**1U sliding fibre patch panel, 24 ports**

**Who and why**
- Technicians in telecom rooms and data centres splice incoming cables to pigtails and patch them at the rack's front.
- They need to reach the splices from the front aisle while the rack keeps running.
- Adapters, splice cassettes and glands are sold separately.

**Must fit**
- 19-inch rack, IEC 60297 / EIA-310, 1U: front 482.6 mm wide, M6 holes 465.1 x 31.75 mm apart, 450 mm between posts, height never over 44.45 mm.
- 24 SC simplex (IEC 61754-4) or LC duplex (IEC 61754-20) adapters: opening 9.5 x 13.0 mm, M2 screws 18 mm apart.
- Four M20 or PG13.5 cable glands.
- Two ready-made cables, whose bundled plugs need 70 x 25 mm.
- Cassettes with two 4.5 mm holes 150 mm apart, stacked to 24 mm.

**Targets**
- At most 330 mm behind the rack face, and 4 kg.
- Opens at least 170 mm, by hand, without tools.
- Latches itself on closing. Resists a 50 N pull when shut and when fully open.
- Slides with 40 N or less, carrying 20 N of cassettes and cable.
- Stays open when a plug is pushed in with 20 N.
- Does not jam when pushed at one side.
- Bare fibres and splices do not flex as it slides.
- Each gland cable's strength member is held against 50 N.
- 0.1 ohm or less from exposed metal to one M4 earth point, in any position.
- Indoor cabinets, -40 to +50 °C.

**Business**
- 4,000 a year.
- Factory cost at most €45, unloaded.

# The design

**What the open position asks for**

Sizes run back from the faceplate's front, out from the centre line and up from the housing's underside.

The hard case is the open drawer. It weighs about 16 N and carries 20 N, both centred some 65 mm in front of the housing's mouth. It must not tip, jam when pushed at one side, or slide shut under a 20 N plug. Shut, the whole panel hangs from the rack face: 34 N at about 120 mm plus 20 N at 141 mm is 6.9 N·m on the two ears.

**Everything the fibre touches rides together**

If the glands sat on the housing, fibres would bend inside at every opening. So the rear wall, glands, cable ties, anchor posts and cassettes all ride on the drawer, and only sheathed cable outside it flexes. The installer leaves a loop for the 190 mm of travel.

The housing is then a sleeve, open at both ends: a base channel inside a cover channel. At 1.0 mm, the base, cover and drawer hold about 0.36 m² of steel, or 2.8 kg. In 1.5 mm they would gain 1.4 kg and break the 4 kg limit.

**Guiding a drawer that is wider than it is deep**

Telescopic rails would guide well, but a bought pair takes a real share of €45 and some of the width. I choose two moulded acetal runners, which slide in the base's lower corners with 0.4 mm of play a side before coating.

Jamming then depends on guided length. A push at one grip, 192 mm off centre, jams at friction 0.2 if 2 x 0.2 x 192 / length exceeds 1. A drawer ending at its rear wall, at 238 mm, would keep 46 mm between the base's sides: 1.7, jammed. So the floor and runners run on as a shelf to 295 mm. That keeps 103 mm: 0.74, and it slides.

A housing and drawer of 295 mm full depth would also do it. It would add about 0.4 kg of housing and put the gland nuts further from the hands.

A bridge pressed into each side of the base, 90 mm back, holds the runners down. The open drawer lifts them with 36 N x 65 / 80 = 29 N, or 15 N a side. The 0.5 mm of play there becomes about 1.2 mm of droop at the faceplate.

**24 ports and two latches in one row**

At 14.5 mm pitch the last port ends 171.6 mm from the centre, which leaves 38 mm for a latch at each end. A 16 mm pitch would put that edge at 189 mm, where the latch runs.

Quarter-turn fasteners would fit there too, but they do not latch themselves. I use sliding latches. A finger pushes each grip 2.7 mm toward the middle, then pulls the drawer. A stainless spring, 0.4 mm wire and 9 coils, gives 0.76 N/mm: 3 N latched, 5 N pressed.

The bolt's nose passes 1.5 mm beyond the inner face of the base's side, through a window behind a 3.2 mm bar. Pressed, it clears that face by 1.2 mm. A ramp on its back pushes it in on closing. Slider and bolt are PA6, screwed together through the faceplate.

The faceplate is 1.5 mm, because the countersinks for its M3 screws are 1.1 mm deep and would cut through 1.0 mm.

**Stopping, staying open, coming out**

An acetal spring arm on each side of the rear wall meets a tab folded from the cover. Its hook catches 2.4 mm of the tab and stops the drawer at 190 mm. A detent just before the hook catches 1.2 mm on a 60 degree face and resists closing. About 10 N on each arm's tip frees the drawer for removal, once the earth lead is off.

**Cable entries and anchors**

Four 20.8 mm holes take the glands. Two 80 x 34 mm inlets are open at the top, so a cable with its plugs can be laid in when the drawer is out of the housing. Blank plates and plugs close what is unused.

A tie grips only the jacket and would leave the strength member free. Each gland therefore has a brass post of its own, 15 mm high, in which a set screw clamps the strength member. The inner glands' posts stand between the two cables, 162 mm out, and so take no room from the cassettes. Two 13 mm cables leave 18 mm there, and the dimple under a post takes 15 mm. A silicone cap covers each post's top.

**Ears**

Each ear takes 3.5 N·m, which twists its 43.6 mm high flange. As a plain strip in torsion, 3 x 3500 / (43.6 x 2²) gives 60 MPa in 2 mm sheet. In 1.5 mm it would be 107 MPa, above the 81 MPa shear yield of the softest DC01. The ears are 2 mm.

**Processes at 4,000 a year**

- **Base, drawer and faceplate** are turret-punched, because they have bridges, dimples, countersinks or lanced seats as well as holes. The cover and rear wall have only cuts and folds, so they are laser-cut. All are folded on a brake; none needs its own die.
- **Ears and blank plates** are small and number 8,000 a year, which carries a progressive and a compound die.
- **Runners, catches, sliders and bolts** are injection moulded. Each shape serves both sides, so four moulds do, not eight.
- **Posts** are turned from hexagon bar, caps are pressed in silicone, and the latch springs are coiled.
- **Powder coat**, 80 µm, takes 0.16 mm from each opening. Ports are punched 9.7 x 13.2 mm for that reason.

Bought parts are the screws, nuts, studs, washers, blanking plugs and a ready-made earth lead.

**Order of assembly**

1. Clinch nuts and studs into the bare sheets. Spot weld the rear wall into the drawer and the cover onto the base. Mask and coat.
2. Stake the runners to the drawer. Fit catches, plugs, blank plates, cassette hardware, posts and one end of the earth lead.
3. Build the latches into the faceplate and screw it to the drawer.
4. Slide the drawer in with its latches pressed, connect the earth lead, and bolt on the ears.

**Check against the brief**

- **Rack:** met when shut. Front 482.6 x 43.6 mm; 438 mm over the ear studs. Open, the drawer's 1.2 mm of droop would take a faceplate of full height below its own unit, which has 0.4 mm free. Its lower edge therefore stands 1 mm up. It has no flange, which would strike the drawer's floor there; the drawer's front lip backs the edge instead. That leaves 0.2 mm of droop from play; the sag of a loaded drawer is still to be measured.
- **Adapters:** met. 24 ports, 9.54 x 13.04 mm coated, screw holes 18 mm apart.
- **Entries:** met. Four gland holes; two inlets with 80 x 28 mm clear under the cover's rear flange.
- **Cassettes:** met. Two M4 studs 150 mm apart take a 27 mm stack under the wing nuts.
- **Depth and mass:** met. 295 mm; about 3.4 kg.
- **Opening:** met. 190 mm, without tools. The gland nuts stay 36 mm inside the mouth and are reached under the cover.
- **Self-latching:** met at nominal sizes, narrowly. Pressed forward by its ramp, the bolt still passes behind the bar by 0.5 mm, or about 0.3 mm after coating. The tolerances of window and bolt have yet to be added up against that.
- **50 N, shut:** met for a central pull. Each bolt takes 25 N x 15.5 mm; its plate alone, less the screw hole, sees 32 MPa, but with its rails about 14 MPa, against some 30 MPa for moist PA6 at +50 °C. A pull at one end puts nearly all 50 N on one bolt, about 27 MPa, and is to be tested.
- **50 N, fully open:** to be tested. The hook's face leans 5 degrees and relies on friction.
- **Sliding force:** to be tested. The estimate is 33 N to start a loaded drawer shut.
- **Staying open at 20 N:** probably missed at +50 °C, and to be tested. The estimate is 23 N when empty, a thin margin. At +50 °C acetal is about a quarter softer, which uses it up: the detent must be higher or steeper, and the sliding force worked out again.
- **One-sided push:** to be tested. It should slide, but needs three to four times the force of a central push. On 33 N that is 100 N or more, against 40 N. The friction must fall, as a longer guide within the 330 mm would not be enough by itself, unless the buyer says that the 40 N is for a central push only.
- **Fibres at rest:** met. Ports, cassettes and entries all move with the drawer.
- **Strength member at 50 N:** to be tested, for all four glands. Pulled 8.3 mm up, a post tips on the edge of the 8 mm toothed washer under it and loads its M4 screw with 50 x 8.3 / 4 = 104 N, which is little. The grip is less sure: a set screw tightened to 0.5 N·m presses with about 600 N, and friction of 0.1 on two faces would then hold 120 N.
- **Earth:** to be tested. The path uses welds, toothed washers and the lead; the faceplate and the blank plates rely on their screws alone, so the seats under those heads must be free of powder.
- **Temperature:** to be tested for the catches at -40 °C. The runners' slots allow for their shrinkage.
- **Cost:** not costed; it must be before release. Plain runners, shared mouldings and large sheets without dies of their own serve it. The inner glands' posts add to it.

One more point stays open: the open drawer is not made to be leaned on; a side push of about 100 N may start to dent the base's mouth, an estimate still to be tested. Either the mouth is stiffened, or the buyer is asked what side push to expect.

design.py (build123d, millimetres) builds the pieces and their assembly, and ends with product, the parts list, where each made piece names the folder of its shop programs. Its other words: bodies: what moves as one, the first standing still; joins: how the copies of a body hold; joints: a tree, each at 0 in the pose drawn; after: joints that move first; holds_by: the pair that keeps a setting, or hand, or load; stops: copies that meet at the end of a range; followers: pushed along until they touch; springs: their two ends; cables: drawn only; order: each copy with the way it comes from, and how far; show: about six seconds of the product at work; stands: false if it is held, hung or bolted down; mounted: what a wall, door or bench holds; set: formed after fitting; comes_out: pulls right out; limbs: a latch, tab or flap that bends as part of its piece; carries: the load of its use; yearly: how many are made in a year; spec: the ratings, loads, sizes and flows of such a product; aside: pushed off its place meanwhile; tools: tool points with their payload.

FILE: design.py
"""1U sliding fibre patch panel for 24 SC simplex or LC duplex adapters."""
from math import atan2, degrees, radians, tan

from build123d import *


# Rack face: EIA-310 / IEC 60297, one unit
RACK_W, HEIGHT, RACK_HOLES_X, RACK_HOLES_Z = 482.6, 43.6, 465.1, 31.75
MID = HEIGHT / 2

# Sheet; every bend has an inside radius of one thickness
FRONT_T = 1.5  # faceplate
EAR_T = 2.0
T = 1.0  # housing, drawer and blank plates
M3_CLEAR, M4_CLEAR, M4_PITCH = 3.4, 4.5, 0.7
STUD_D, CLINCH_D = 4.0, 4.2  # holes for self-clinching M4 studs and M3 nuts
WELD_LAP = 12  # flanges that are spot welded
PEG_D, PEG_HOLE, PEG_HEAD_D, PEG_HEAD_H = 4, CLINCH_D, 7, 2  # moulded pegs; those of the runners are heat staked

# Cover; y = 0 is the front of the faceplate
COVER_X, MOUTH, COVER_END, DEPTH = 211, 10.5, 240, 244
STOP_X, STOP_W, STOP_H, RELIEF_W, RELIEF_L = 192.5, 19, 8, 2, 2.5
LIP_W = 160  # rear flange
TOE_L, TOE_H = 8, 8
REAR_LIP_H, EARTH_TAB_W, EARTH_TAB_H, EARTH_Z = 8, 18, 24, 27  # a tab of it carries the M4 earth stud

# Base; it is spot welded into the cover before the powder, and the two make a sleeve that is open at both ends
BASE_X, BASE_END, SIDE_H = COVER_X - T, 210, 36
KEEPER_Z, KEEPER_Y, KEEPER_W, KEEPER_H = 4.5, 4.7, 5, 17  # window for the latch bolt
GUIDE_Y, GUIDE_L, GUIDE_W, GUIDE_H = 90, 18, 5, 1.8  # a bridge in each side holds the runner down

# Runner: a plastic angle along each lower corner of the drawer
RUNNER_Y, RUNNER_T, RUNNER_H, RUNNER_W, RUNNER_FOOT = 11, 2, 11.5, 6.5, 1
RUNNER_R, RUNNER_LEAD, RUNNER_DROP = 1.2, 6, 4
PEG_PITCH, PEG_Z, PEG_SLOT = 130, 8.5, 6  # the outer pegs lie in slots, so that the plastic can grow
SIDE_PLAY, GUIDE_PLAY = 0.4, 0.5  # room for powder and the scatter of bends
GUIDE_Z = T + RUNNER_H + GUIDE_PLAY + GUIDE_W / 2

# Drawer
TRAVEL, TOP_GAP = 190, 1.2
DRAWER_X, DRAWER_Z, DRAWER_TOP = BASE_X - T - SIDE_PLAY - RUNNER_T, T + RUNNER_FOOT, HEIGHT - T - TOP_GAP
FLOOR, INSIDE_X = DRAWER_Z + T, DRAWER_X - T
WALL_Y, FRONT_LIP_X, FRONT_LIP_H = FRONT_T + 3 * T, 192, 7.5
REAR_Y, SHELF_END, SHELF_TOP = 238, 295, 8.5  # the shelf behind the rear wall stays in the housing and guides the open drawer
RUNNER_L, RUNNER_MID = SHELF_END - RUNNER_Y, (SHELF_END + RUNNER_Y) / 2
TAB_L, TAB_W = 12, 9.8  # tabs for the faceplate's screws
NOTCH_H, NOTCH_END = 16, 13  # the latch bolt passes here
BRIDGE_L, BRIDGE_W, BRIDGE_H = 25, 7, 3.5  # sheared from the floor with no slots beside them
BRIDGES = [(-165, 139, 90), (165, 139, 90), (0, 60, 0)]  # x, y, angle
SHELF_BRIDGE_Y = 275
CASSETTE_X, CASSETTE_Y, CASSETTE_STUD_L = 75, 141, 35
WING_ANGLES = (10, 30)
POST_XS, POST_Y = (162, 193), 171  # one for each gland, and as far outside it
DIMPLE_D, DIMPLE_H = 11, 2  # it takes the head of the post's screw
BOND_X, BOND_Y = 10, 280  # M4 stud for the earth lead

# Rear wall; it rides on the drawer, so that a cable's gland, ties and anchor post move as one
FOOT_X, END_Z = INSIDE_X - 3 * T, FLOOR + 3 * T
PASS_X, PASS_Z = STOP_X - STOP_W / 2 - 2, HEIGHT - STOP_H - 0.8  # its upper corners pass under the cover's tabs
GLAND_D, GLAND_XS, GLAND_Z = 20.8, (147, 178), 20  # for M20 and PG13.5 glands, with room for powder
INLET_X, INLET_W, INLET_H, INLET_R = 78, 80, 34, 8  # open at the top, so that a cable with its plugs is laid in
BLANK_W, BLANK_H, BLANK_R, BLANK_HOLES = 102, 38, 2, 92
BLANK_Z = DRAWER_TOP - BLANK_H / 2
BRIDGES += [(s * x, SHELF_BRIDGE_Y, 90) for s in (-1, 1) for x in (INLET_X, sum(GLAND_XS) / 2)]

# Stop catch: a spring arm on the rear wall, whose notch takes the cover's tab when the drawer is out
CATCH_X, CATCH_W, CATCH_T, CATCH_H, CATCH_R = 199, 9, 3, 19, 1
CATCH_PEG_Z, CATCH_SCREW_Z, BOSS_L, BOSS_H = 19, 25, 9.5, 6
STOP_Y, CATCH_GAP, CATCH_LAND, CATCH_SWING = MOUTH + T + TRAVEL, 1.2, 1, 5.5  # pressed down by this angle, it frees the drawer
HOOK_H, HOOK_LEAN, DETENT_H, DETENT_ANGLE, LEAD_ANGLE = 3.2, 0.3, 2, 60, 30  # over the arm

# Faceplate
FACE_W, FLANGE, FLANGE_R = 420, 10, 4
FACE_RISE = 1  # the lower edge stands up by this, since the open drawer droops
PORTS, PORT_PITCH = 24, 14.5
PORT_W, PORT_H, PORT_HOLES, PORT_PILOT = 9.7, 13.2, 18, 1.8  # SC simplex / LC duplex adapter, IEC 61754-4, two thread-forming M2 screws
SCREW_X, SCREW_DZ, SINK_D, SINK_HOLE = 200, 13, 6.3, 4.1

# Rack ear
EAR_Y, EAR_R, EAR_SLOT_L, EAR_SLOT_W, EAR_STEP = -2, 3, 11, 7, 9.5
TONGUE_H, TONGUE_END, STEP_R, EAR_STUD_YS = 30, 85, 2, (25, 75)

# Latch; x runs outward from the middle of the slider's neck
LATCH_X, LATCH_H, BLEND_R = 194, 18, 0.5
LATCH_TRAVEL, LATCH_PLAY, DRAFT = 2.7, 0.3, 0.6  # the slider stops short of the first port
PLATE_IN, PLATE_OUT, PLATE_T, PLATE_BOW = -19.5, 7, 2.2, 0.8
GRIP_Y, GRIP_ROOT, GRIP_BACK, GRIP_TIP, GRIP_WALL, GRIP_R, ROOT_R = -13.5, 1, -2.7, -4, 2, 16, 4
FIN_X, FIN_Y, FIN_T, FIN_BOW, WEB_T = -10, -8.5, 1.5, 3, 1.2
NECK_L, NECK_H, NECK_R, PILOT_D, PILOT_DEPTH = 8, 7, 1, 2.3, 7.5
BOLT_Y, BOLT_T, BOLT_H, BOLT_IN, BOLT_HOLE = 5.5, 2.5, 15, -18.5, 3.2
RAIL_IN, RAIL_OUT, RAIL_T = -17.5, 12, 1.7
NOSE_X, NOSE_T, NOSE_LAND, RAMP_L = 16.5, 4, 0.6, 2.8
SPRING_D, SPRING_WIRE, SPRING_COILS, SPRING_FREE, SPRING_L = 3.6, 0.4, 9, 13, 9
PIP_D, PIP_L = 2.4, 2.5  # on the neck, inside the spring
SEAT_W, SEAT_L = 4, 4.5  # the spring's seat is lanced out of the faceplate
SPRING_X, SPRING_Y = -NECK_L / 2 - SPRING_L, (FRONT_T + BOLT_Y) / 2
SEAT_X = LATCH_X + SPRING_X
SEAT_ROOT = SEAT_X - FRONT_T / 2
WINDOW_L, WINDOW_H = NECK_L + LATCH_TRAVEL, NECK_H + 2 * LATCH_PLAY

# Anchor post for a cable's strength member, and its cap
POST_FLATS, SHOULDER_H = 10, 10.5
POST_H, SPIGOT_D, POST_CHAMFER, CROSS_D, CROSS_Z = 15, 9, 0.5, 2.5, 8.3
POST_AIM = degrees(atan2(POST_XS[-1] - GLAND_XS[-1], REAR_Y - POST_Y))  # the cross hole is turned toward the gland
CAP_D, CAP_H, CAP_R = 11.5, 8, 3
CAP_TOP, CAP_BORE = 1.4, 8.4  # stretched over the spigot

LOCK_WASHER_T, WASHER_T, OUTER_STUD_L = 0.5, 0.8, 10
LUG_T, LUG_L, LUG_BARREL_D, LEAD_D = 0.8, 17, 4.5, 3.5  # earth lead of 2.5 mm2
ON = (Align.CENTER, Align.CENTER, Align.MIN)


def folded(t, *points):
    """Section of a sheet whose outside follows the points, turning left at each bend."""
    with BuildSketch() as section:
        with BuildLine():
            FilletPolyline(*points, radius=2 * t)
            offset(amount=t, side=Side.LEFT)
        make_face()
    return section.sketch


def bridge(length, width, height):
    """The form of a strap that is sheared along both sides and pushed up."""
    with BuildPart() as form:
        with BuildSketch(Plane.XZ):
            Trapezoid(length, height, 45, align=(Align.CENTER, Align.MIN))
        extrude(amount=width / 2, both=True)
    return form.part


def emboss(at, form):
    """The sheet takes the form on top, and its hollow one thickness lower."""
    add(at * form)
    add(at * Pos(Z=-T) * form, mode=Mode.SUBTRACT)


def make_cover():
    with BuildPart() as cover:
        with BuildSketch(Plane.XZ.offset(-MOUTH)):
            add(folded(T, (COVER_X, 0), (COVER_X, HEIGHT), (-COVER_X, HEIGHT), (-COVER_X, 0)))
        extrude(amount=MOUTH - COVER_END)
        # Two tabs, folded down between reliefs, stop the drawer
        with Locations((-STOP_X, MOUTH, HEIGHT), (STOP_X, MOUTH, HEIGHT)):
            Box(STOP_W + 2 * RELIEF_W, 2 * RELIEF_L, 2 * T, mode=Mode.SUBTRACT)
        with BuildSketch(Plane.YZ.offset(-STOP_X), Plane.YZ.offset(STOP_X)):
            add(folded(T, (MOUTH + RELIEF_L, HEIGHT), (MOUTH, HEIGHT), (MOUTH, HEIGHT - STOP_H)))
        extrude(amount=STOP_W / 2, both=True)
        # The rear flange stiffens the top and carries the earth stud
        for width, height in ((LIP_W, REAR_LIP_H), (EARTH_TAB_W, EARTH_TAB_H)):
            with BuildSketch(Plane.YZ):
                add(folded(T, (DEPTH, HEIGHT - height), (DEPTH, HEIGHT), (COVER_END, HEIGHT)))
            extrude(amount=width / 2, both=True)
        with Locations(Plane.ZX.offset(DEPTH)), Locations((EARTH_Z, 0)):
            Hole(STUD_D / 2, 2 * T)
        # A toe fills the gap between each keeper and its ear, and passes the open drawer's side load to the ear
        with BuildSketch(Plane.YZ.offset(BASE_X), Plane.YZ.offset(-COVER_X)):
            with Locations((MOUTH - TOE_L, KEEPER_Z)):
                Rectangle(TOE_L, TOE_H, align=Align.MIN)
        extrude(amount=T)
        # Slots drop over the ears' studs
        with BuildSketch(Plane.YZ):
            with Locations([(y, MID + M4_CLEAR / 2) for y in EAR_STUD_YS]):
                Rectangle(M4_CLEAR, HEIGHT, align=(Align.CENTER, Align.MAX))
        extrude(amount=COVER_X, both=True, mode=Mode.SUBTRACT)
    return cover.part


def make_base():
    side = Plane.YZ.offset(T - BASE_X)
    with BuildPart() as base:
        with BuildSketch(Plane.XZ.offset(-MOUTH)):
            add(folded(T, (-BASE_X, SIDE_H), (-BASE_X, 0), (BASE_X, 0), (BASE_X, SIDE_H)))
        extrude(amount=MOUTH - BASE_END)
        split(bisect_by=Plane.YZ, keep=Keep.BOTTOM)
        # The side reaches forward to the faceplate as the latch's keeper
        with BuildSketch(side):
            with Locations((FRONT_T, KEEPER_Z)):
                Rectangle(MOUTH - FRONT_T, SIDE_H - KEEPER_Z, align=Align.MIN)
            with Locations((KEEPER_Y + KEEPER_W / 2, MID)):
                Rectangle(KEEPER_W, KEEPER_H, mode=Mode.SUBTRACT)
        extrude(amount=-T)
        # The runner slides in the corner, under the square edge of a bridge
        emboss(side.location * Pos(GUIDE_Y, GUIDE_Z), bridge(GUIDE_L, GUIDE_W, GUIDE_H))
        with Locations(side), Locations([(y, MID) for y in EAR_STUD_YS]):
            Hole(STUD_D / 2, 2 * T)
        mirror(about=Plane.YZ)
    return base.part


def make_drawer():
    with BuildPart() as drawer:
        with BuildSketch(Plane.XZ.offset(-WALL_Y)):
            add(folded(T, (-DRAWER_X, DRAWER_TOP), (-DRAWER_X, DRAWER_Z), (DRAWER_X, DRAWER_Z), (DRAWER_X, DRAWER_TOP)))
        extrude(amount=WALL_Y - SHELF_END)
        # A lip stiffens the floor's front edge
        with BuildSketch(Plane.YZ):
            add(folded(T, (FRONT_T, DRAWER_Z + FRONT_LIP_H), (FRONT_T, DRAWER_Z), (WALL_Y, DRAWER_Z)))
        extrude(amount=FRONT_LIP_X, both=True)
        split(bisect_by=Plane.YZ)
        # The side falls along the shelf, and takes the runner's pegs
        with BuildSketch(Plane.YZ.offset(INSIDE_X)):
            Polygon((REAR_Y, DRAWER_TOP), (SHELF_END, SHELF_TOP), (SHELF_END, DRAWER_TOP), align=None)
            with Locations((RUNNER_MID, PEG_Z)):
                Circle(PEG_HOLE / 2)
                with GridLocations(2 * PEG_PITCH, 0, 2, 1):
                    SlotOverall(PEG_SLOT, PEG_HOLE)
        extrude(amount=T, mode=Mode.SUBTRACT)
        # Two tabs take the faceplate's screws; the latch bolt passes between them
        with BuildSketch(*[Plane.XY.offset(MID + s * (NOTCH_H + TAB_W) / 2) for s in (-1, 1)]):
            add(folded(T, (DRAWER_X - TAB_L, FRONT_T), (DRAWER_X, FRONT_T), (DRAWER_X, NOTCH_END)))
        extrude(amount=TAB_W / 2, both=True)
        with Locations(Plane.ZX.offset(FRONT_T + T)), Locations((MID, SCREW_X)), GridLocations(2 * SCREW_DZ, 0, 2, 1):
            Hole(CLINCH_D / 2, 2 * T)
        with Locations((DRAWER_X, 0, MID)):
            Box(2 * T, 2 * NOTCH_END, NOTCH_H, mode=Mode.SUBTRACT)
        # Each anchor post stands on a dimple and is screwed on from below
        for x in POST_XS:
            emboss(Pos(x, POST_Y, FLOOR), Solid.make_cone(DIMPLE_D / 2 + DIMPLE_H, DIMPLE_D / 2, DIMPLE_H))
        with Locations([(x, POST_Y, FLOOR) for x in POST_XS]):
            Hole(M4_CLEAR / 2)
        with Locations((CASSETTE_X, CASSETTE_Y, FLOOR)):
            Hole(STUD_D / 2)
        mirror(about=Plane.YZ)
        with Locations((BOND_X, BOND_Y, FLOOR)):
            Hole(STUD_D / 2)
        # Bridges for cable ties
        for x, y, angle in BRIDGES:
            emboss(Location((x, y, FLOOR), angle), bridge(BRIDGE_L, BRIDGE_W, BRIDGE_H))
    return drawer.part


def make_rear_wall():
    with BuildPart() as wall:
        # Its foot and its ends are spot welded to the drawer
        with BuildSketch(Plane.YZ):
            add(folded(T, (REAR_Y - WELD_LAP, FLOOR), (REAR_Y, FLOOR), (REAR_Y, DRAWER_TOP)))
        extrude(amount=FOOT_X)
        with BuildSketch(Plane.XY.offset(END_Z)):
            add(folded(T, (INSIDE_X, REAR_Y - WELD_LAP), (INSIDE_X, REAR_Y), (FOOT_X, REAR_Y)))
        extrude(amount=PASS_Z - END_Z)
        with BuildSketch(Plane.XZ.offset(-REAR_Y)):
            with Locations((PASS_X, PASS_Z)):
                Rectangle(INSIDE_X - PASS_X, DRAWER_TOP - PASS_Z, align=Align.MIN)
            with Locations((INLET_X, DRAWER_TOP - INLET_H / 2)):
                Rectangle(INLET_W, INLET_H)
            with Locations((INLET_X, BLANK_Z)), GridLocations(BLANK_HOLES, 0, 2, 1):
                Circle(CLINCH_D / 2)
            with Locations([(x, GLAND_Z) for x in GLAND_XS]):
                Circle(GLAND_D / 2)
            with Locations((CATCH_X, CATCH_PEG_Z)):
                Circle(PEG_HOLE / 2)
            with Locations((CATCH_X, CATCH_SCREW_Z)):
                Circle(M3_CLEAR / 2)
        extrude(amount=T, mode=Mode.SUBTRACT)
        fillet(wall.edges().filter_by(Axis.Y).filter_by_position(Axis.X, INLET_X - INLET_W / 2, INLET_X + INLET_W / 2), INLET_R)
        mirror(about=Plane.YZ)
    return wall.part


def make_runner(staked=True):
    """The right runner, from the drawer's side and the middle of its length; turned round, it is the left one."""
    top, tip, head = T + RUNNER_H, RUNNER_T - RUNNER_W, PEG_HEAD_D if staked else PEG_D
    lean = -tip * tan(radians(DRAFT))
    with BuildPart() as runner:
        with BuildSketch(Plane.XZ) as section:
            Polygon((tip, T + lean), (0, T), (RUNNER_T, T), (RUNNER_T, top), (0, top), (0, DRAWER_Z), (tip, DRAWER_Z - lean), align=None)
            fillet(section.vertices().sort_by_distance((RUNNER_T, T, 0))[0], RUNNER_R)
            fillet(section.vertices().sort_by_distance((0, DRAWER_Z, 0))[0], 2 * T)
        extrude(amount=RUNNER_L / 2, both=True)
        # Sloping ends lead it under the bridge
        chamfer(runner.edges().filter_by(Axis.X).group_by(Axis.Z)[-1], RUNNER_LEAD, RUNNER_DROP, reference=runner.faces().sort_by(Axis.Z)[-1])
        # Three pegs pass through the drawer's side; staking spreads their ends into heads of the same volume
        with Locations([Pos(0, n * PEG_PITCH, PEG_Z) * Rot(Y=-90) for n in (-1, 0, 1)]):
            Cylinder(PEG_D / 2, T, align=ON)
            with Locations((0, 0, T)):
                Cylinder(head / 2, PEG_HEAD_H * (PEG_HEAD_D / head) ** 2, align=ON)
    return runner.part


def make_stop_catch():
    """The square face of the hook stops the drawer; the detent before it holds the drawer open until it is pushed."""
    back, under, hook, detent = REAR_Y - T, PASS_Z - CATCH_T, PASS_Z + HOOK_H, PASS_Z + DETENT_H
    notch = STOP_Y - CATCH_GAP
    crest = notch - DETENT_H / tan(radians(DETENT_ANGLE))
    tip, heel = crest - CATCH_LAND - DETENT_H / tan(radians(LEAD_ANGLE)), STOP_Y + CATCH_LAND + HOOK_H / tan(radians(LEAD_ANGLE))
    with BuildPart() as catch:
        with BuildSketch(Plane.YZ) as profile:
            Polygon((tip, under), (back - CATCH_T, under), (back - CATCH_T, PASS_Z - CATCH_H), (back, PASS_Z - CATCH_H), (back, PASS_Z),
                    (heel, PASS_Z), (STOP_Y + CATCH_LAND, hook), (STOP_Y + HOOK_LEAN, hook), (STOP_Y, PASS_Z),
                    (notch, PASS_Z), (crest, detent), (crest - CATCH_LAND, detent), (tip, PASS_Z), align=None)
            with Locations((back - BOSS_L / 2, CATCH_SCREW_Z)):
                Rectangle(BOSS_L, BOSS_H)
            fillet(profile.vertices().group_by(Axis.X)[-2], CATCH_R)
        extrude(amount=CATCH_W / 2, taper=DRAFT)
        mirror(about=Plane.YZ)
        # A screw holds it, and a peg keeps it from turning
        with Locations(Plane.ZX.offset(back)):
            with Locations((CATCH_PEG_Z, 0)):
                Cylinder(PEG_D / 2, CATCH_T)
            with Locations((CATCH_SCREW_Z, 0)):
                Hole(PILOT_D / 2)
    return catch.part


def make_faceplate():
    with BuildPart() as faceplate:
        with BuildSketch(Plane.YZ):
            add(folded(FRONT_T, (FLANGE, MID), (0, MID), (0, FACE_RISE - MID)))
        extrude(amount=FACE_W / 2, both=True)
        fillet(faceplate.edges().filter_by(Axis.Z).group_by(Axis.Y)[-1], FLANGE_R)
        with BuildSketch(Plane.XZ):
            with GridLocations(PORT_PITCH, 0, PORTS, 1):
                Rectangle(PORT_W, PORT_H)
            with GridLocations(PORT_PITCH, PORT_HOLES, PORTS, 2):
                Circle(PORT_PILOT / 2)
            with GridLocations(2 * LATCH_X - LATCH_TRAVEL, 0, 2, 1):
                RectangleRounded(WINDOW_L, WINDOW_H, FRONT_T / 2)
            with GridLocations(2 * SEAT_ROOT - SEAT_L, 0, 2, 1):
                Rectangle(SEAT_L, SEAT_W)
        extrude(amount=-FRONT_T, mode=Mode.SUBTRACT)
        # The springs' seats stand up behind the sliders
        with BuildSketch():
            Polygon((SEAT_X - FRONT_T, 0), (SEAT_X, 0), (SEAT_X, FRONT_T / 2 + SEAT_L), (SEAT_X - FRONT_T, FRONT_T / 2 + SEAT_L), align=None)
            mirror(about=Plane.YZ)
        extrude(amount=SEAT_W / 2, both=True)
        with Locations(Plane.XZ), GridLocations(2 * SCREW_X, 2 * SCREW_DZ, 2, 2):
            CounterSinkHole(SINK_HOLE / 2, SINK_D / 2, 2 * FRONT_T, 90)
    return faceplate.part


def make_rack_ear():
    """The right ear, from the cover's side; turned over, it is the left one."""
    with BuildPart() as ear:
        with BuildSketch():
            add(folded(EAR_T, (0, TONGUE_END), (0, EAR_Y), (RACK_W / 2 - COVER_X, EAR_Y)))
        extrude(amount=MID, both=True)
        with BuildSketch(Plane.YZ):
            with Locations((EAR_STEP + TONGUE_END / 2, 0)), GridLocations(0, TONGUE_H + HEIGHT, 1, 2):
                RectangleRounded(TONGUE_END, HEIGHT, STEP_R)
            with Locations([(y, 0) for y in EAR_STUD_YS]):
                Circle(M4_CLEAR / 2)
        extrude(amount=EAR_T, mode=Mode.SUBTRACT)
        fillet(ear.edges().filter_by(Axis.Y).group_by(Axis.X)[-1] + ear.edges().filter_by(Axis.X).group_by(Axis.Y)[-1], EAR_R)
        with BuildSketch(Plane.XZ.offset(-EAR_Y)):
            with Locations((RACK_HOLES_X / 2 - COVER_X, 0)), GridLocations(0, RACK_HOLES_Z, 1, 2):
                SlotOverall(EAR_SLOT_L, EAR_SLOT_W)
        extrude(amount=-EAR_T, mode=Mode.SUBTRACT)
    return ear.part


def make_blank_plate():
    with BuildPart() as plate:
        with BuildSketch():
            RectangleRounded(BLANK_W, BLANK_H, BLANK_R)
            with GridLocations(BLANK_HOLES, 0, 2, 1):
                Circle(M3_CLEAR / 2, mode=Mode.SUBTRACT)
        extrude(amount=T)
    return plate.part

def make_latch_slider():
    back, front, cap, h = -LATCH_PLAY, -LATCH_PLAY - PLATE_T, GRIP_Y + FIN_T, LATCH_H / 2
    with BuildPart() as slider:
        # A plate and a grip that is hollowed for a finger, drafted both ways from the parting line
        with BuildSketch() as profile:
            with BuildLine():
                Polyline((GRIP_ROOT, front), (PLATE_OUT, front), (PLATE_OUT, back), (PLATE_IN, back), (PLATE_IN, front), (GRIP_BACK, front),
                         (GRIP_TIP - GRIP_WALL, cap), (FIN_X, cap), (FIN_X, GRIP_Y), (GRIP_TIP, GRIP_Y))
                RadiusArc((GRIP_TIP, GRIP_Y), (GRIP_ROOT, front), GRIP_R)
            make_face()
            with Locations((FIN_X, FIN_Y)):
                Rectangle(GRIP_TIP - FIN_X, FIN_T, align=Align.MIN)
            root = profile.vertices().sort_by_distance((GRIP_ROOT, front, 0))[0]
            corners = profile.vertices().filter_by_position(Axis.X, FIN_X + FIN_BOW, PLATE_OUT)
            fillet([corner for corner in corners if corner != root], BLEND_R)
            fillet(profile.vertices().sort_by_distance(root)[0], ROOT_R)
        extrude(amount=h)
        draft(slider.faces().filter_by(Axis.Z, reverse=True), Plane.XY, DRAFT)
        # The plate's inner end and the grip's two fins are bowed
        for x, bow, y0, y1 in ((PLATE_IN, PLATE_BOW, 0, front), (FIN_X, FIN_BOW, FIN_Y + FIN_T, GRIP_Y)):
            with BuildSketch(Plane.XZ.offset(-y0)):
                with BuildLine():
                    TangentArc((x, 0), (x + bow, h), tangent=(0, 1))
                    Polyline((x + bow, h), (x - 1, h), (x - 1, 0), (x, 0))
                make_face()
            extrude(amount=y0 - y1, mode=Mode.SUBTRACT)
        # A web in the middle ties the fins to the plate
        with BuildSketch():
            Polygon((FIN_X - FIN_T, -PLATE_T), (FIN_X + FIN_T, FIN_Y + FIN_T), (FIN_X + FIN_T, GRIP_Y + FIN_T / 2),
                    (GRIP_TIP - GRIP_WALL / 2, GRIP_Y + FIN_T / 2), (GRIP_BACK + GRIP_WALL / 2, -PLATE_T), align=None)
        extrude(amount=WEB_T / 2, dir=(0, 0, 1))
        mirror(about=Plane.XY)
        # The neck runs in the faceplate's window and carries the bolt
        with BuildSketch(Plane.XZ.offset(-BOLT_Y)):
            RectangleRounded(NECK_L, NECK_H, NECK_R)
        extrude(amount=BOLT_Y + PLATE_T / 2)
        chamfer(slider.edges().group_by(Axis.Y)[-1], BLEND_R)
        with Locations(Plane.ZX.offset(BOLT_Y)):
            Hole(PILOT_D / 2, PILOT_DEPTH)
        # A pip centres the spring
        with Locations(Pos(-NECK_L / 2, SPRING_Y) * Rot(Y=-90)):
            Cone(PIP_D / 2, PIP_D / 2 - LATCH_PLAY, PIP_L, align=ON)
    return slider.part


def make_latch_bolt():
    back, neck_l, neck_h, channel = BOLT_Y + BOLT_T, NECK_L + LATCH_PLAY, NECK_H + LATCH_PLAY, SEAT_W + 2 * LATCH_PLAY
    with BuildPart() as bolt:
        # The nose has a square face to catch and a ramp to slam shut
        with BuildSketch():
            Polygon((BOLT_IN, BOLT_Y), (NOSE_X, BOLT_Y), (NOSE_X, BOLT_Y + NOSE_LAND), (NOSE_X - RAMP_L, BOLT_Y + NOSE_T),
                    (RAIL_OUT, back), (BOLT_IN, back), align=None)
        extrude(amount=BOLT_H / 2, both=True)
        # Rails run on the faceplate's back, house the spring and key the bolt to the neck
        with BuildSketch(Plane.XZ.offset(-BOLT_Y)) as rails:
            with Locations(((RAIL_IN + RAIL_OUT) / 2, 0)):
                Rectangle(RAIL_OUT - RAIL_IN, channel + 2 * RAIL_T)
            Rectangle(neck_l + 2 * RAIL_T, neck_h + 2 * RAIL_T)
            with Locations((RAIL_OUT - RAIL_T, 0)):
                Rectangle(RAIL_OUT - RAIL_IN, channel, align=(Align.MAX, Align.CENTER), mode=Mode.SUBTRACT)
            Rectangle(neck_l, neck_h, mode=Mode.SUBTRACT)
            fillet(rails.vertices(), 1.2 * BLEND_R)
        extrude(amount=BOLT_Y - FRONT_T - LATCH_PLAY, taper=DRAFT)
        fillet(bolt.faces().filter_by(Axis.Y).sort_by(Axis.Y)[1].inner_wires().edges(), BLEND_R)
        with Locations(Plane.ZX.offset(back)):
            Hole(BOLT_HOLE / 2)
    return bolt.part


def make_latch_spring():
    """The envelope of the coil as it is fitted."""
    return make_ring(SPRING_D - 2 * SPRING_WIRE, SPRING_D, SPRING_L)


def make_anchor_post():
    with BuildPart() as post:
        with BuildSketch():
            RegularPolygon(POST_FLATS / 2, 6, major_radius=False)
        extrude(amount=SHOULDER_H)
        Cone(POST_FLATS / 2, POST_FLATS / 2 + SHOULDER_H, SHOULDER_H, align=ON, mode=Mode.INTERSECT)
        Cylinder(SPIGOT_D / 2, POST_H, align=ON)
        chamfer(post.edges().sort_by(Axis.Z)[-1], POST_CHAMFER)
        Hole(STUD_D / 2)  # M4: the post's screw from below, the clamp screw from above
        with Locations(Plane.ZX), Locations((CROSS_Z, 0)):
            Hole(CROSS_D / 2)
    return post.part


def make_post_cap():
    with BuildPart() as cap:
        Cylinder(CAP_D / 2, CAP_H, align=ON)
        fillet(cap.edges().sort_by(Axis.Z)[-1], CAP_R)
        with BuildSketch(Plane.XZ):
            bore = Rectangle(CAP_BORE / 2, CAP_H - CAP_TOP, align=Align.MIN)
            fillet(bore.vertices().group_by(Axis.X)[-1].sort_by(Axis.Y)[-1], CAP_R - CAP_TOP)
        revolve(mode=Mode.SUBTRACT)
    return cap.part


# Bought parts
def make_ring(bore, d, h):
    with BuildPart() as ring:
        Cylinder(d / 2, h, align=ON)
        Hole(bore / 2)
    return ring.part


def make_screw(d, length, head, top, key=None):
    """A screw with a cross recess or a socket for a key; head lists radius and height from the shank up to the rim of its top face."""
    with BuildPart() as screw:
        with BuildSketch(Plane.XZ):
            Polygon((0, -length), (0.38 * d, -length), (d / 2, 0.12 * d - length), *head, (0, top), align=None)
        revolve()
        if key:
            with BuildSketch(Plane.XY.offset(top)):
                RegularPolygon(key / 2, 6, major_radius=False)
            extrude(amount=-d / 2, mode=Mode.SUBTRACT)
        else:
            with BuildSketch(Plane.XZ, Plane.YZ):
                Polygon((-d / 2, top), (-d / 8, top - d / 2), (d / 8, top - d / 2), (d / 2, top), align=None)
            extrude(amount=d / 10, both=True, mode=Mode.SUBTRACT)
    return screw.part


def make_pan_screw(d, length, head_d, head_h):
    return make_screw(d, length, [(d / 2, 0), (head_d / 2, 0), (head_d / 2, 0.45 * head_h), (0.3 * head_d, head_h)], head_h)


def make_faceplate_screw(d=3, length=5, head_d=5.5, head_h=1.65):
    return make_screw(d, length, [(d / 2, -head_h), (head_d / 2, (head_d - d) / 2 - head_h), (head_d / 2, 0)], 0)


def make_post_screw(d=4, length=8, head_d=7.6, head_h=2.2):
    return make_screw(d, length, [(d / 2, 0), (head_d / 2, 0), (0.45 * head_d, 0.4 * head_h), (0.4 * d, head_h)], head_h, key=2.5)


def make_clamp_screw(d=4, length=5):
    return make_screw(d, length, [(d / 2, 0)], 0, key=2)


def make_clinch_nut(d=3, body_d=6.3, body_h=1.5, shank_l=0.9):
    with BuildPart() as nut:
        Cylinder(body_d / 2, body_h, align=ON)
        with Locations((0, 0, -shank_l)):
            Cylinder(CLINCH_D / 2, shank_l, align=ON)
        Hole(d / 2)
    return nut.part


def make_stud(length):
    with BuildPart() as stud:
        Cylinder(STUD_D / 2, length, align=ON)
        chamfer(stud.edges().sort_by(Axis.Z)[-1], 0.45)
    return stud.part


def make_nut(d=4, flats=7, h=3.2):
    with BuildPart() as nut:
        with BuildSketch():
            RegularPolygon(flats / 2, 6, major_radius=False)
        extrude(amount=h)
        Hole(d / 2)
    return nut.part


def make_wing_nut(d=4, span=20, h=10.4, wing_t=1.6):
    with BuildPart() as nut:
        with BuildSketch(Plane.XZ):
            wing = Polygon((0.7 * d, d / 2), (0.9 * d, d / 2), (span / 2, 0.6 * h), (span / 2, h), (0.3 * span, h), (0.7 * d, h / 2), align=None)
            fillet(wing.vertices().filter_by_position(Axis.X, span / 4, span), wing_t)
        extrude(amount=wing_t / 2, both=True)
        mirror(about=Plane.YZ)
        Cone(d, 0.8 * d, h / 2, align=ON)
        Hole(d / 2)
    return nut.part


def make_earth_lug(bore=4.3, d=8, barrel_l=9):
    with BuildPart() as lug:
        with BuildSketch():
            Circle(d / 2)
            Rectangle(LUG_L, LUG_BARREL_D / 2, align=(Align.MIN, Align.CENTER))
            Circle(bore / 2, mode=Mode.SUBTRACT)
        extrude(amount=LUG_T)
        with Locations(Pos(LUG_L, 0, LUG_BARREL_D / 2) * Rot(Y=-90)):
            Cylinder(LUG_BARREL_D / 2, barrel_l, align=ON)
    return lug.part


def make_blanking_plug(flange_d=24, flange_t=1.2, length=5, wall=1, barb=0.5, grip=1.4):
    r = GLAND_D / 2 - 0.1
    with BuildPart() as plug:
        with BuildSketch(Plane.XZ):
            Polygon((0, 0), (r - wall, 0), (r - wall, -length), (r - barb / 2, -length), (r + barb, -grip), (r, -grip),
                    (r, 0), (flange_d / 2, 0), (flange_d / 2 - wall / 2, flange_t), (0, flange_t), align=None)
        revolve()
    return plug.part


# Where the copies lie: left, then right
SIDES = (-1, 1)
OUTWARD = {-1: Rot(Y=180), 1: Rot()}
LATCHES = [Pos(s * LATCH_X, 0, MID) * OUTWARD[s] for s in SIDES]
EARS = [Pos(s * COVER_X, 0, MID) * OUTWARD[s] for s in SIDES]
EAR_HOLES = [ear * Pos(EAR_T, y, 0) * Rot(Y=90) for ear in EARS for y in EAR_STUD_YS]
CASSETTES = [Pos(s * CASSETTE_X, CASSETTE_Y, FLOOR) for s in SIDES]
POSTS = [Location((s * x, POST_Y, FLOOR + DIMPLE_H), s * POST_AIM) for s in SIDES for x in POST_XS]
FORWARD, REARWARD = Rot(X=90), Rot(X=-90)
FACE_HOLES = [Pos(s * SCREW_X, 0, MID + z) for s in SIDES for z in (SCREW_DZ, -SCREW_DZ)]
BLANKS = [Pos(s * INLET_X, REAR_Y, BLANK_Z) * REARWARD for s in SIDES]
REAR_HOLES = [blank * Pos(X=s * BLANK_HOLES / 2) for blank in BLANKS for s in SIDES]
EARTHS = [Pos(0, DEPTH, EARTH_Z) * REARWARD, Location((BOND_X, BOND_Y, FLOOR), 180)]  # on the housing, on the drawer; both lugs lie across the travel
ON_LOCK_WASHER, ON_WASHERS, ON_LUG = Pos(Z=LOCK_WASHER_T), Pos(Z=LOCK_WASHER_T + WASHER_T), Pos(Z=LUG_T)

if __name__ == "__main__":
    ear, slider, bolt, spring = make_rack_ear(), make_latch_slider(), make_latch_bolt(), make_latch_spring()
    post, cap, blank, plug = make_anchor_post(), make_post_cap(), make_blank_plate(), make_blanking_plug()
    runner, catch, lug = make_runner(), make_stop_catch(), make_earth_lug()
    face_screw, rear_screw, clinch_nut, nut = make_faceplate_screw(), make_pan_screw(3, 5, 5.6, 2.4), make_clinch_nut(), make_nut()
    post_screw, clamp_screw, tapping_screw = make_post_screw(), make_clamp_screw(), make_pan_screw(2.9, 9.5, 5.5, 2.4)
    washer, lock_washer, wing_nut = make_ring(4.3, 9, WASHER_T), make_ring(4.3, 8, LOCK_WASHER_T), make_wing_nut()
    cassette_stud, outer_stud = make_stud(CASSETTE_STUD_L), make_stud(OUTER_STUD_L)
    assembly = Compound(children=[
        Location() * make_base(),  # Base-1
        Location() * make_cover(),  # Cover-1
        Location() * make_drawer(),  # Drawer-1
        Location() * make_rear_wall(),  # Rear wall-1
        Pos(Z=MID) * make_faceplate(),  # Faceplate-1
        *[Location((s * DRAWER_X, RUNNER_MID, 0), 90 - 90 * s) * runner for s in SIDES],  # Runner
        *[Pos(X=s * CATCH_X) * catch for s in SIDES],  # Stop catch
        *[Pos(s * CATCH_X, REAR_Y, CATCH_SCREW_Z) * REARWARD * tapping_screw for s in SIDES],  # Catch screw
        *[at * ear for at in EARS],  # Rack ear
        *[at * lock_washer for at in EAR_HOLES + CASSETTES + POSTS + EARTHS],  # Lock washer
        *[at * Pos(Z=-EAR_T - 2 * T) * outer_stud for at in EAR_HOLES],  # Ear stud
        *[at * ON_LOCK_WASHER * nut for at in EAR_HOLES],  # Ear nut
        *[at * FORWARD * face_screw for at in FACE_HOLES],  # Faceplate screw
        *[at * Pos(Y=FRONT_T + T) * REARWARD * clinch_nut for at in FACE_HOLES],  # Clinch nut
        *[at * Pos(Z=-T) * Rot(X=180) * clinch_nut for at in REAR_HOLES],  # Clinch nut
        *[at * slider for at in LATCHES],  # Latch slider
        *[at * bolt for at in LATCHES],  # Latch bolt
        *[at * Pos(SPRING_X, SPRING_Y) * Rot(Y=90) * spring for at in LATCHES],  # Latch spring
        *[at * Pos(Y=BOLT_Y + BOLT_T) * REARWARD * tapping_screw for at in LATCHES],  # Latch screw
        *[at * Pos(Z=-T) * cassette_stud for at in CASSETTES],  # Cassette stud
        *[at * ON_LOCK_WASHER * washer for at in CASSETTES + [earth * ON_LUG for earth in EARTHS]],  # Washer
        *[at * ON_WASHERS * Rot(Z=angle) * wing_nut for at, angle in zip(CASSETTES, WING_ANGLES)],  # Wing nut
        *[at * Pos(Z=-T) * Rot(X=180) * post_screw for at in POSTS],  # Post screw
        *[at * ON_LOCK_WASHER * post for at in POSTS],  # Anchor post
        *[at * ON_LOCK_WASHER * Pos(Z=POST_H) * clamp_screw for at in POSTS],  # Clamp screw
        *[at * ON_LOCK_WASHER * Pos(Z=SHOULDER_H) * cap for at in POSTS],  # Post cap
        *[at * blank for at in BLANKS],  # Blank plate
        *[at * Pos(Z=T) * rear_screw for at in REAR_HOLES],  # Rear screw
        *[Pos(s * x, REAR_Y, GLAND_Z) * REARWARD * plug for s in SIDES for x in GLAND_XS],  # Blanking plug
        *[at * Pos(Z=-T) * outer_stud for at in EARTHS],  # Earth stud
        *[at * ON_LOCK_WASHER * lug for at in EARTHS],  # Earth lug
        *[at * ON_WASHERS * ON_LUG * nut for at in EARTHS],  # Earth nut
    ])


def copies(name, *numbers):
    return [f"{name}-{n}" for n in numbers]


def put(names, way, travel=30):
    return {"put": names, "from": way, "travel": travel}


def made(folder, material, finish):
    return {"folder": folder, "material": material, "finish": finish}


PAINT, BLACK, STEEL = "#34383a paint", "blackened steel", "steel DC01"
UP, DOWN, FRONT, BACK = [0, 0, 1], [0, 0, -1], [0, -1, 0], [0, 1, 0]
HANDS = [(1, -1, "left"), (2, 1, "right")]
LATCH_PARTS = {n: [f"Latch {part}-{n}" for part in ("slider", "bolt", "screw")] for n in (1, 2)}
UNLATCHED = {"left latch": LATCH_TRAVEL, "right latch": LATCH_TRAVEL}
LATCHED = {"left latch": 0, "right latch": 0}
DRAWER_STUDS, EAR_STUDS = ["Earth stud-2", *copies("Cassette stud", 1, 2)], copies("Ear stud", 1, 2, 3, 4)
DRAWER_NUTS, WALL_NUTS = copies("Clinch nut", 1, 2, 3, 4), copies("Clinch nut", 5, 6, 7, 8)
PLUGS, REAR_SCREWS = copies("Blanking plug", 1, 2, 3, 4), copies("Rear screw", 1, 2, 3, 4)
EARTH_STACKS = {n: [f"Lock washer-{n + 10}", f"Earth lug-{n}", f"Washer-{n + 2}", f"Earth nut-{n}"] for n in (1, 2)}
LEAD_ENDS = [list((at * ON_LOCK_WASHER * Pos(LUG_L, 0, LUG_BARREL_D / 2)).position) for at in EARTHS]
LOOP_X, LOOP_R, LOOP_Z = 28, 17, FLOOR + LEAD_D  # the earth lead's slack lies in an S on the shelf
CATCH_ROOT = REAR_Y - T - CATCH_T - CATCH_R
WING_TURNS = (CASSETTE_STUD_L - T - LOCK_WASHER_T - WASHER_T) // M4_PITCH + 1

product = {
    "name": "1U sliding fibre patch panel, 24 ports",
    "yearly": 4000,
    "pieces": {
        "Base": made("base", STEEL, PAINT),
        "Cover": made("cover", STEEL, PAINT),
        "Drawer": made("drawer", STEEL, PAINT),
        "Rear wall": made("rear_wall", STEEL, PAINT),
        "Runner": {**made("runner", "acetal (POM)", "black plastic"), "set": True},
        "Stop catch": made("stop_catch", "acetal (POM)", "black plastic"),
        "Faceplate": made("faceplate", STEEL, PAINT),
        "Rack ear": made("rack_ear", STEEL, PAINT),
        "Blank plate": made("blank_plate", STEEL, PAINT),
        "Latch slider": made("latch_slider", "PA6", "black plastic"),
        "Latch bolt": made("latch_bolt", "PA6", "black plastic"),
        "Latch spring": made("latch_spring", "stainless steel 304", "stainless steel"),
        "Anchor post": made("anchor_post", "brass C360", "brass"),
        "Post cap": made("post_cap", "silicone", "white plastic"),
        "Faceplate screw": {"bought": "countersunk screw ISO 7046 M3x5, cross recess", "material": "steel", "finish": BLACK,
                            "threads": [{"male": True, "d": 3, "pitch": 0.5, "from": [0, 0, -1.65], "to": [0, 0, -5]}]},
        "Clinch nut": {"bought": "CLINCH M3"},
        "Ear stud": {"bought": f"STUD M4x{OUTER_STUD_L}"},
        "Ear nut": {"bought": "ISO4032 M4"},
        "Rear screw": {"bought": "ISO7045 M3x5", "finish": BLACK},
        "Clamp screw": {"bought": "ISO4026 M4x5"},
        "Latch screw": {"bought": "TAPPING 2.9x9.5", "finish": BLACK},
        "Catch screw": {"bought": "TAPPING 2.9x9.5", "finish": BLACK},
        "Cassette stud": {"bought": f"STUD M4x{CASSETTE_STUD_L}"},
        "Post screw": {"bought": "ISO7380 M4x8"},
        "Earth stud": {"bought": f"STUD M4x{OUTER_STUD_L}"},
        "Earth lug": {"bought": "M4 ring terminal of a ready-made earth lead, 2.5 mm2 x 210 between the terminals", "material": "copper", "finish": "zinc steel"},
        "Earth nut": {"bought": "ISO4032 M4"},
        "Wing nut": {"bought": "DIN315 M4"},
        "Washer": {"bought": "ISO7089 M4"},
        "Lock washer": {"bought": "toothed lock washer DIN 6797 A 4.3", "material": "spring steel", "finish": "zinc steel"},
        "Blanking plug": {"bought": "snap-in blanking plug for M20 holes", "material": "LDPE", "finish": "black plastic", "grams": 1},
    },
    "bodies": {
        "housing": ["Base-1", "Cover-1"],
        "drawer": ["Drawer-1", "Rear wall-1", "Faceplate-1", *DRAWER_STUDS, *DRAWER_NUTS, *WALL_NUTS, *PLUGS, *REAR_SCREWS, *EARTH_STACKS[2],
                   *copies("Faceplate screw", 1, 2, 3, 4), *copies("Lock washer", 5, 6, 7, 8, 9, 10),
                   *[f"{name}-{n}" for n in (1, 2, 3, 4) for name in ("Post screw", "Anchor post", "Clamp screw", "Post cap")],
                   *[f"{name}-{n}" for n in (1, 2) for name in ("Runner", "Stop catch", "Catch screw", "Blank plate", "Washer",
                                                               "Latch spring")]],
        **{f"{hand} latch": LATCH_PARTS[n] for n, s, hand in HANDS},
        **{f"{hand} wing nut": [f"Wing nut-{n}"] for n, s, hand in HANDS},
    },
    "joins": [
        ["Cover-1", "Base-1", "weld"],  # five spot welds a side
        ["Rear wall-1", "Drawer-1", "weld"],  # eight spot welds in the foot and two in each end
        # Studs and nuts are clinched: the sheet flows into a groove under the head, and no interference holds them
        *[[part, "Drawer-1", "press"] for part in DRAWER_STUDS + DRAWER_NUTS],
        *[[part, "Rear wall-1", "press"] for part in WALL_NUTS],
        *[[part, "Base-1", "press"] for part in EAR_STUDS],
        ["Earth stud-1", "Cover-1", "press"],
        *[[f"Runner-{n}", "Drawer-1", "stake"] for n in (1, 2)],
        *[[f"Post cap-{n}", f"Anchor post-{n}", "press"] for n in (1, 2, 3, 4)],
        *[[plug, "Rear wall-1", "snap"] for plug in PLUGS],
    ],
    "joints": [
        {"name": "drawer", "type": "slide", "on": "housing", "moves": "drawer", "at": [0, MOUTH, DRAWER_Z], "axis": FRONT,
         "range": [0, TRAVEL], "after": UNLATCHED, "holds_by": ["Latch bolt-1", "Base-1"]},
        *[{"name": f"{hand} latch", "type": "slide", "on": "drawer", "moves": f"{hand} latch", "at": [s * LATCH_X, 0, MID],
           "axis": [-s, 0, 0], "range": [0, LATCH_TRAVEL]} for n, s, hand in HANDS],
        *[{"name": f"{hand} wing nut", "type": "screw", "on": "drawer", "moves": f"{hand} wing nut", "at": [s * CASSETTE_X, CASSETTE_Y, FLOOR],
           "axis": UP, "pitch": M4_PITCH, "range": [0, 360 * WING_TURNS], "comes_out": True, "after": {**UNLATCHED, "drawer": TRAVEL}}
          for n, s, hand in HANDS],
    ],
    "limbs": [{"name": f"{hand} catch", "of": f"Stop catch-{n}", "at": [0, CATCH_ROOT, PASS_Z - CATCH_T / 2], "axis": [1, 0, 0],
               "box": [[-CATCH_W, TRAVEL, PASS_Z - CATCH_T - CATCH_R], [CATCH_W, CATCH_ROOT, HEIGHT]], "range": [0, CATCH_SWING]} for n, s, hand in HANDS],
    "followers": [{"joint": f"{hand} catch", "between": [f"{hand} catch", "Cover-1"], "toward": -1} for n, s, hand in HANDS],
    "stops": [
        {"joint": "drawer", "at": 0, "between": ["Faceplate-1", "Base-1"]},
        {"joint": "drawer", "at": TRAVEL, "between": ["left catch", "Cover-1"]},
        *[{"joint": f"{hand} latch", "at": at, "between": [f"Latch slider-{n}", "Faceplate-1"]} for n, s, hand in HANDS for at in (0, LATCH_TRAVEL)],
    ],
    "springs": [{"copy": f"Latch spring-{n}", "from": ["drawer", [s * SEAT_X, SPRING_Y, MID]],
                 "to": [f"{hand} latch", [s * (LATCH_X - NECK_L / 2), SPRING_Y, MID]]} for n, s, hand in HANDS],
    "cables": [{"d": LEAD_D, "finish": "#8fb82a plastic", "through": [
        ["housing", LEAD_ENDS[0], [1, 0, 0]], ["drawer", [LOOP_X + LOOP_R, BOND_Y - LOOP_R, (EARTH_Z + LOOP_Z) / 2], [0, 0.8, -0.6]],
        ["drawer", [LOOP_X, BOND_Y, LOOP_Z], [-1, 0, 0]], ["drawer", [-LOOP_X, BOND_Y - 2 * LOOP_R, LOOP_Z], [-1, 0, 0]],
        ["drawer", [-LOOP_X - LOOP_R, BOND_Y - LOOP_R, LOOP_Z], BACK], ["drawer", [-LOOP_X, BOND_Y, LOOP_Z], [1, 0, 0]],
        ["drawer", LEAD_ENDS[1], [1, 0, 0]]]}],

    "order": [
        # Drawer and housing are clinched and welded while they are bare; the powder follows
        {"put": ["Drawer-1"]},
        put(DRAWER_STUDS, DOWN),
        put(DRAWER_NUTS, BACK),
        {"group": "rear", "steps": [{"put": ["Rear wall-1"]}, put(WALL_NUTS, FRONT)]},
        put(["@rear"], UP, 50),
        *[put([f"Runner-{n}"], [s, 0, 0]) for n, s, hand in HANDS],
        put(copies("Stop catch", 1, 2), FRONT),
        put(copies("Catch screw", 1, 2), BACK),
        put(PLUGS, BACK),
        put(copies("Blank plate", 1, 2), UP, 40),
        put(REAR_SCREWS, BACK),
        put(copies("Lock washer", 5, 6, 7, 8, 9, 10), UP, 40),
        put(copies("Washer", 1, 2), UP, 40),
        put(copies("Wing nut", 1, 2), UP, 40),
        put(copies("Post screw", 1, 2, 3, 4), DOWN),
        put(copies("Anchor post", 1, 2, 3, 4), UP),
        put(copies("Clamp screw", 1, 2, 3, 4), UP),
        put(copies("Post cap", 1, 2, 3, 4), UP),
        *[put([part], UP) for part in EARTH_STACKS[2]],
        {"group": "front", "steps": [
            {"put": ["Faceplate-1"]},
            put(copies("Latch slider", 1, 2), FRONT),
            put(copies("Latch spring", 1, 2), BACK),
            put(copies("Latch bolt", 1, 2), BACK),
            put(copies("Latch screw", 1, 2), BACK)]},
        put(["@front"], FRONT),
        put(copies("Faceplate screw", 1, 2, 3, 4), FRONT),
        {"group": "housing", "steps": [
            {"put": ["Base-1"]},
            *[put(EAR_STUDS[2 * n - 2:2 * n], [-s, 0, 0]) for n, s, hand in HANDS],
            {"group": "top", "steps": [{"put": ["Cover-1"]}, put(["Earth stud-1"], FRONT)]},
            put(["@top"], UP, 50)]},
        # The latches are held in, and the catches duck under the cover's tabs
        {**put(["@housing"], BACK, SHELF_END),
         "aside": {part: [-s * LATCH_TRAVEL, 0, 0] for n, s, hand in HANDS for part in LATCH_PARTS[n]}},
        *[put([part], BACK) for part in EARTH_STACKS[1]],
        *[put(names, [s, 0, 0]) for n, s, hand in HANDS
          for names in ([f"Rack ear-{n}"], copies("Lock washer", 2 * n - 1, 2 * n), copies("Ear nut", 2 * n - 1, 2 * n))],
    ],
    "show": [
        {"move": UNLATCHED, "seconds": 0.6},
        {"move": {"drawer": TRAVEL}, "seconds": 2},
        {"move": LATCHED, "seconds": 0.5},
        {"move": UNLATCHED, "seconds": 0.5},
        {"move": {"drawer": 0}, "seconds": 2},
        {"move": LATCHED, "seconds": 0.4},
    ],
    "carries": [{"on": ["Drawer-1"], "newtons": 20}],
    "stands": False,
    "mounted": ["Rack ear-1", "Rack ear-2"],
    "spec": {
        "size": [RACK_W, None, HEIGHT],
        "grams": 3430,
        "mates": [["Rack ear-1", "rack 19 1U"], ["Faceplate-1", "SC simplex adapter cut-out"]],
        "loads": [{"on": "Faceplate-1", "newtons": 20, "way": BACK, "at": [0, 0, MID]},  # an SC plug is pushed home
                  {"joint": "drawer", "newtons": 50}],
        # The drawer is served from the front; it comes right out with its catches pressed down and the earth lead off
        "swap": {"pull": FRONT, "grip": "Latch slider-1", "release": "left latch", "tools": False},
    },
}
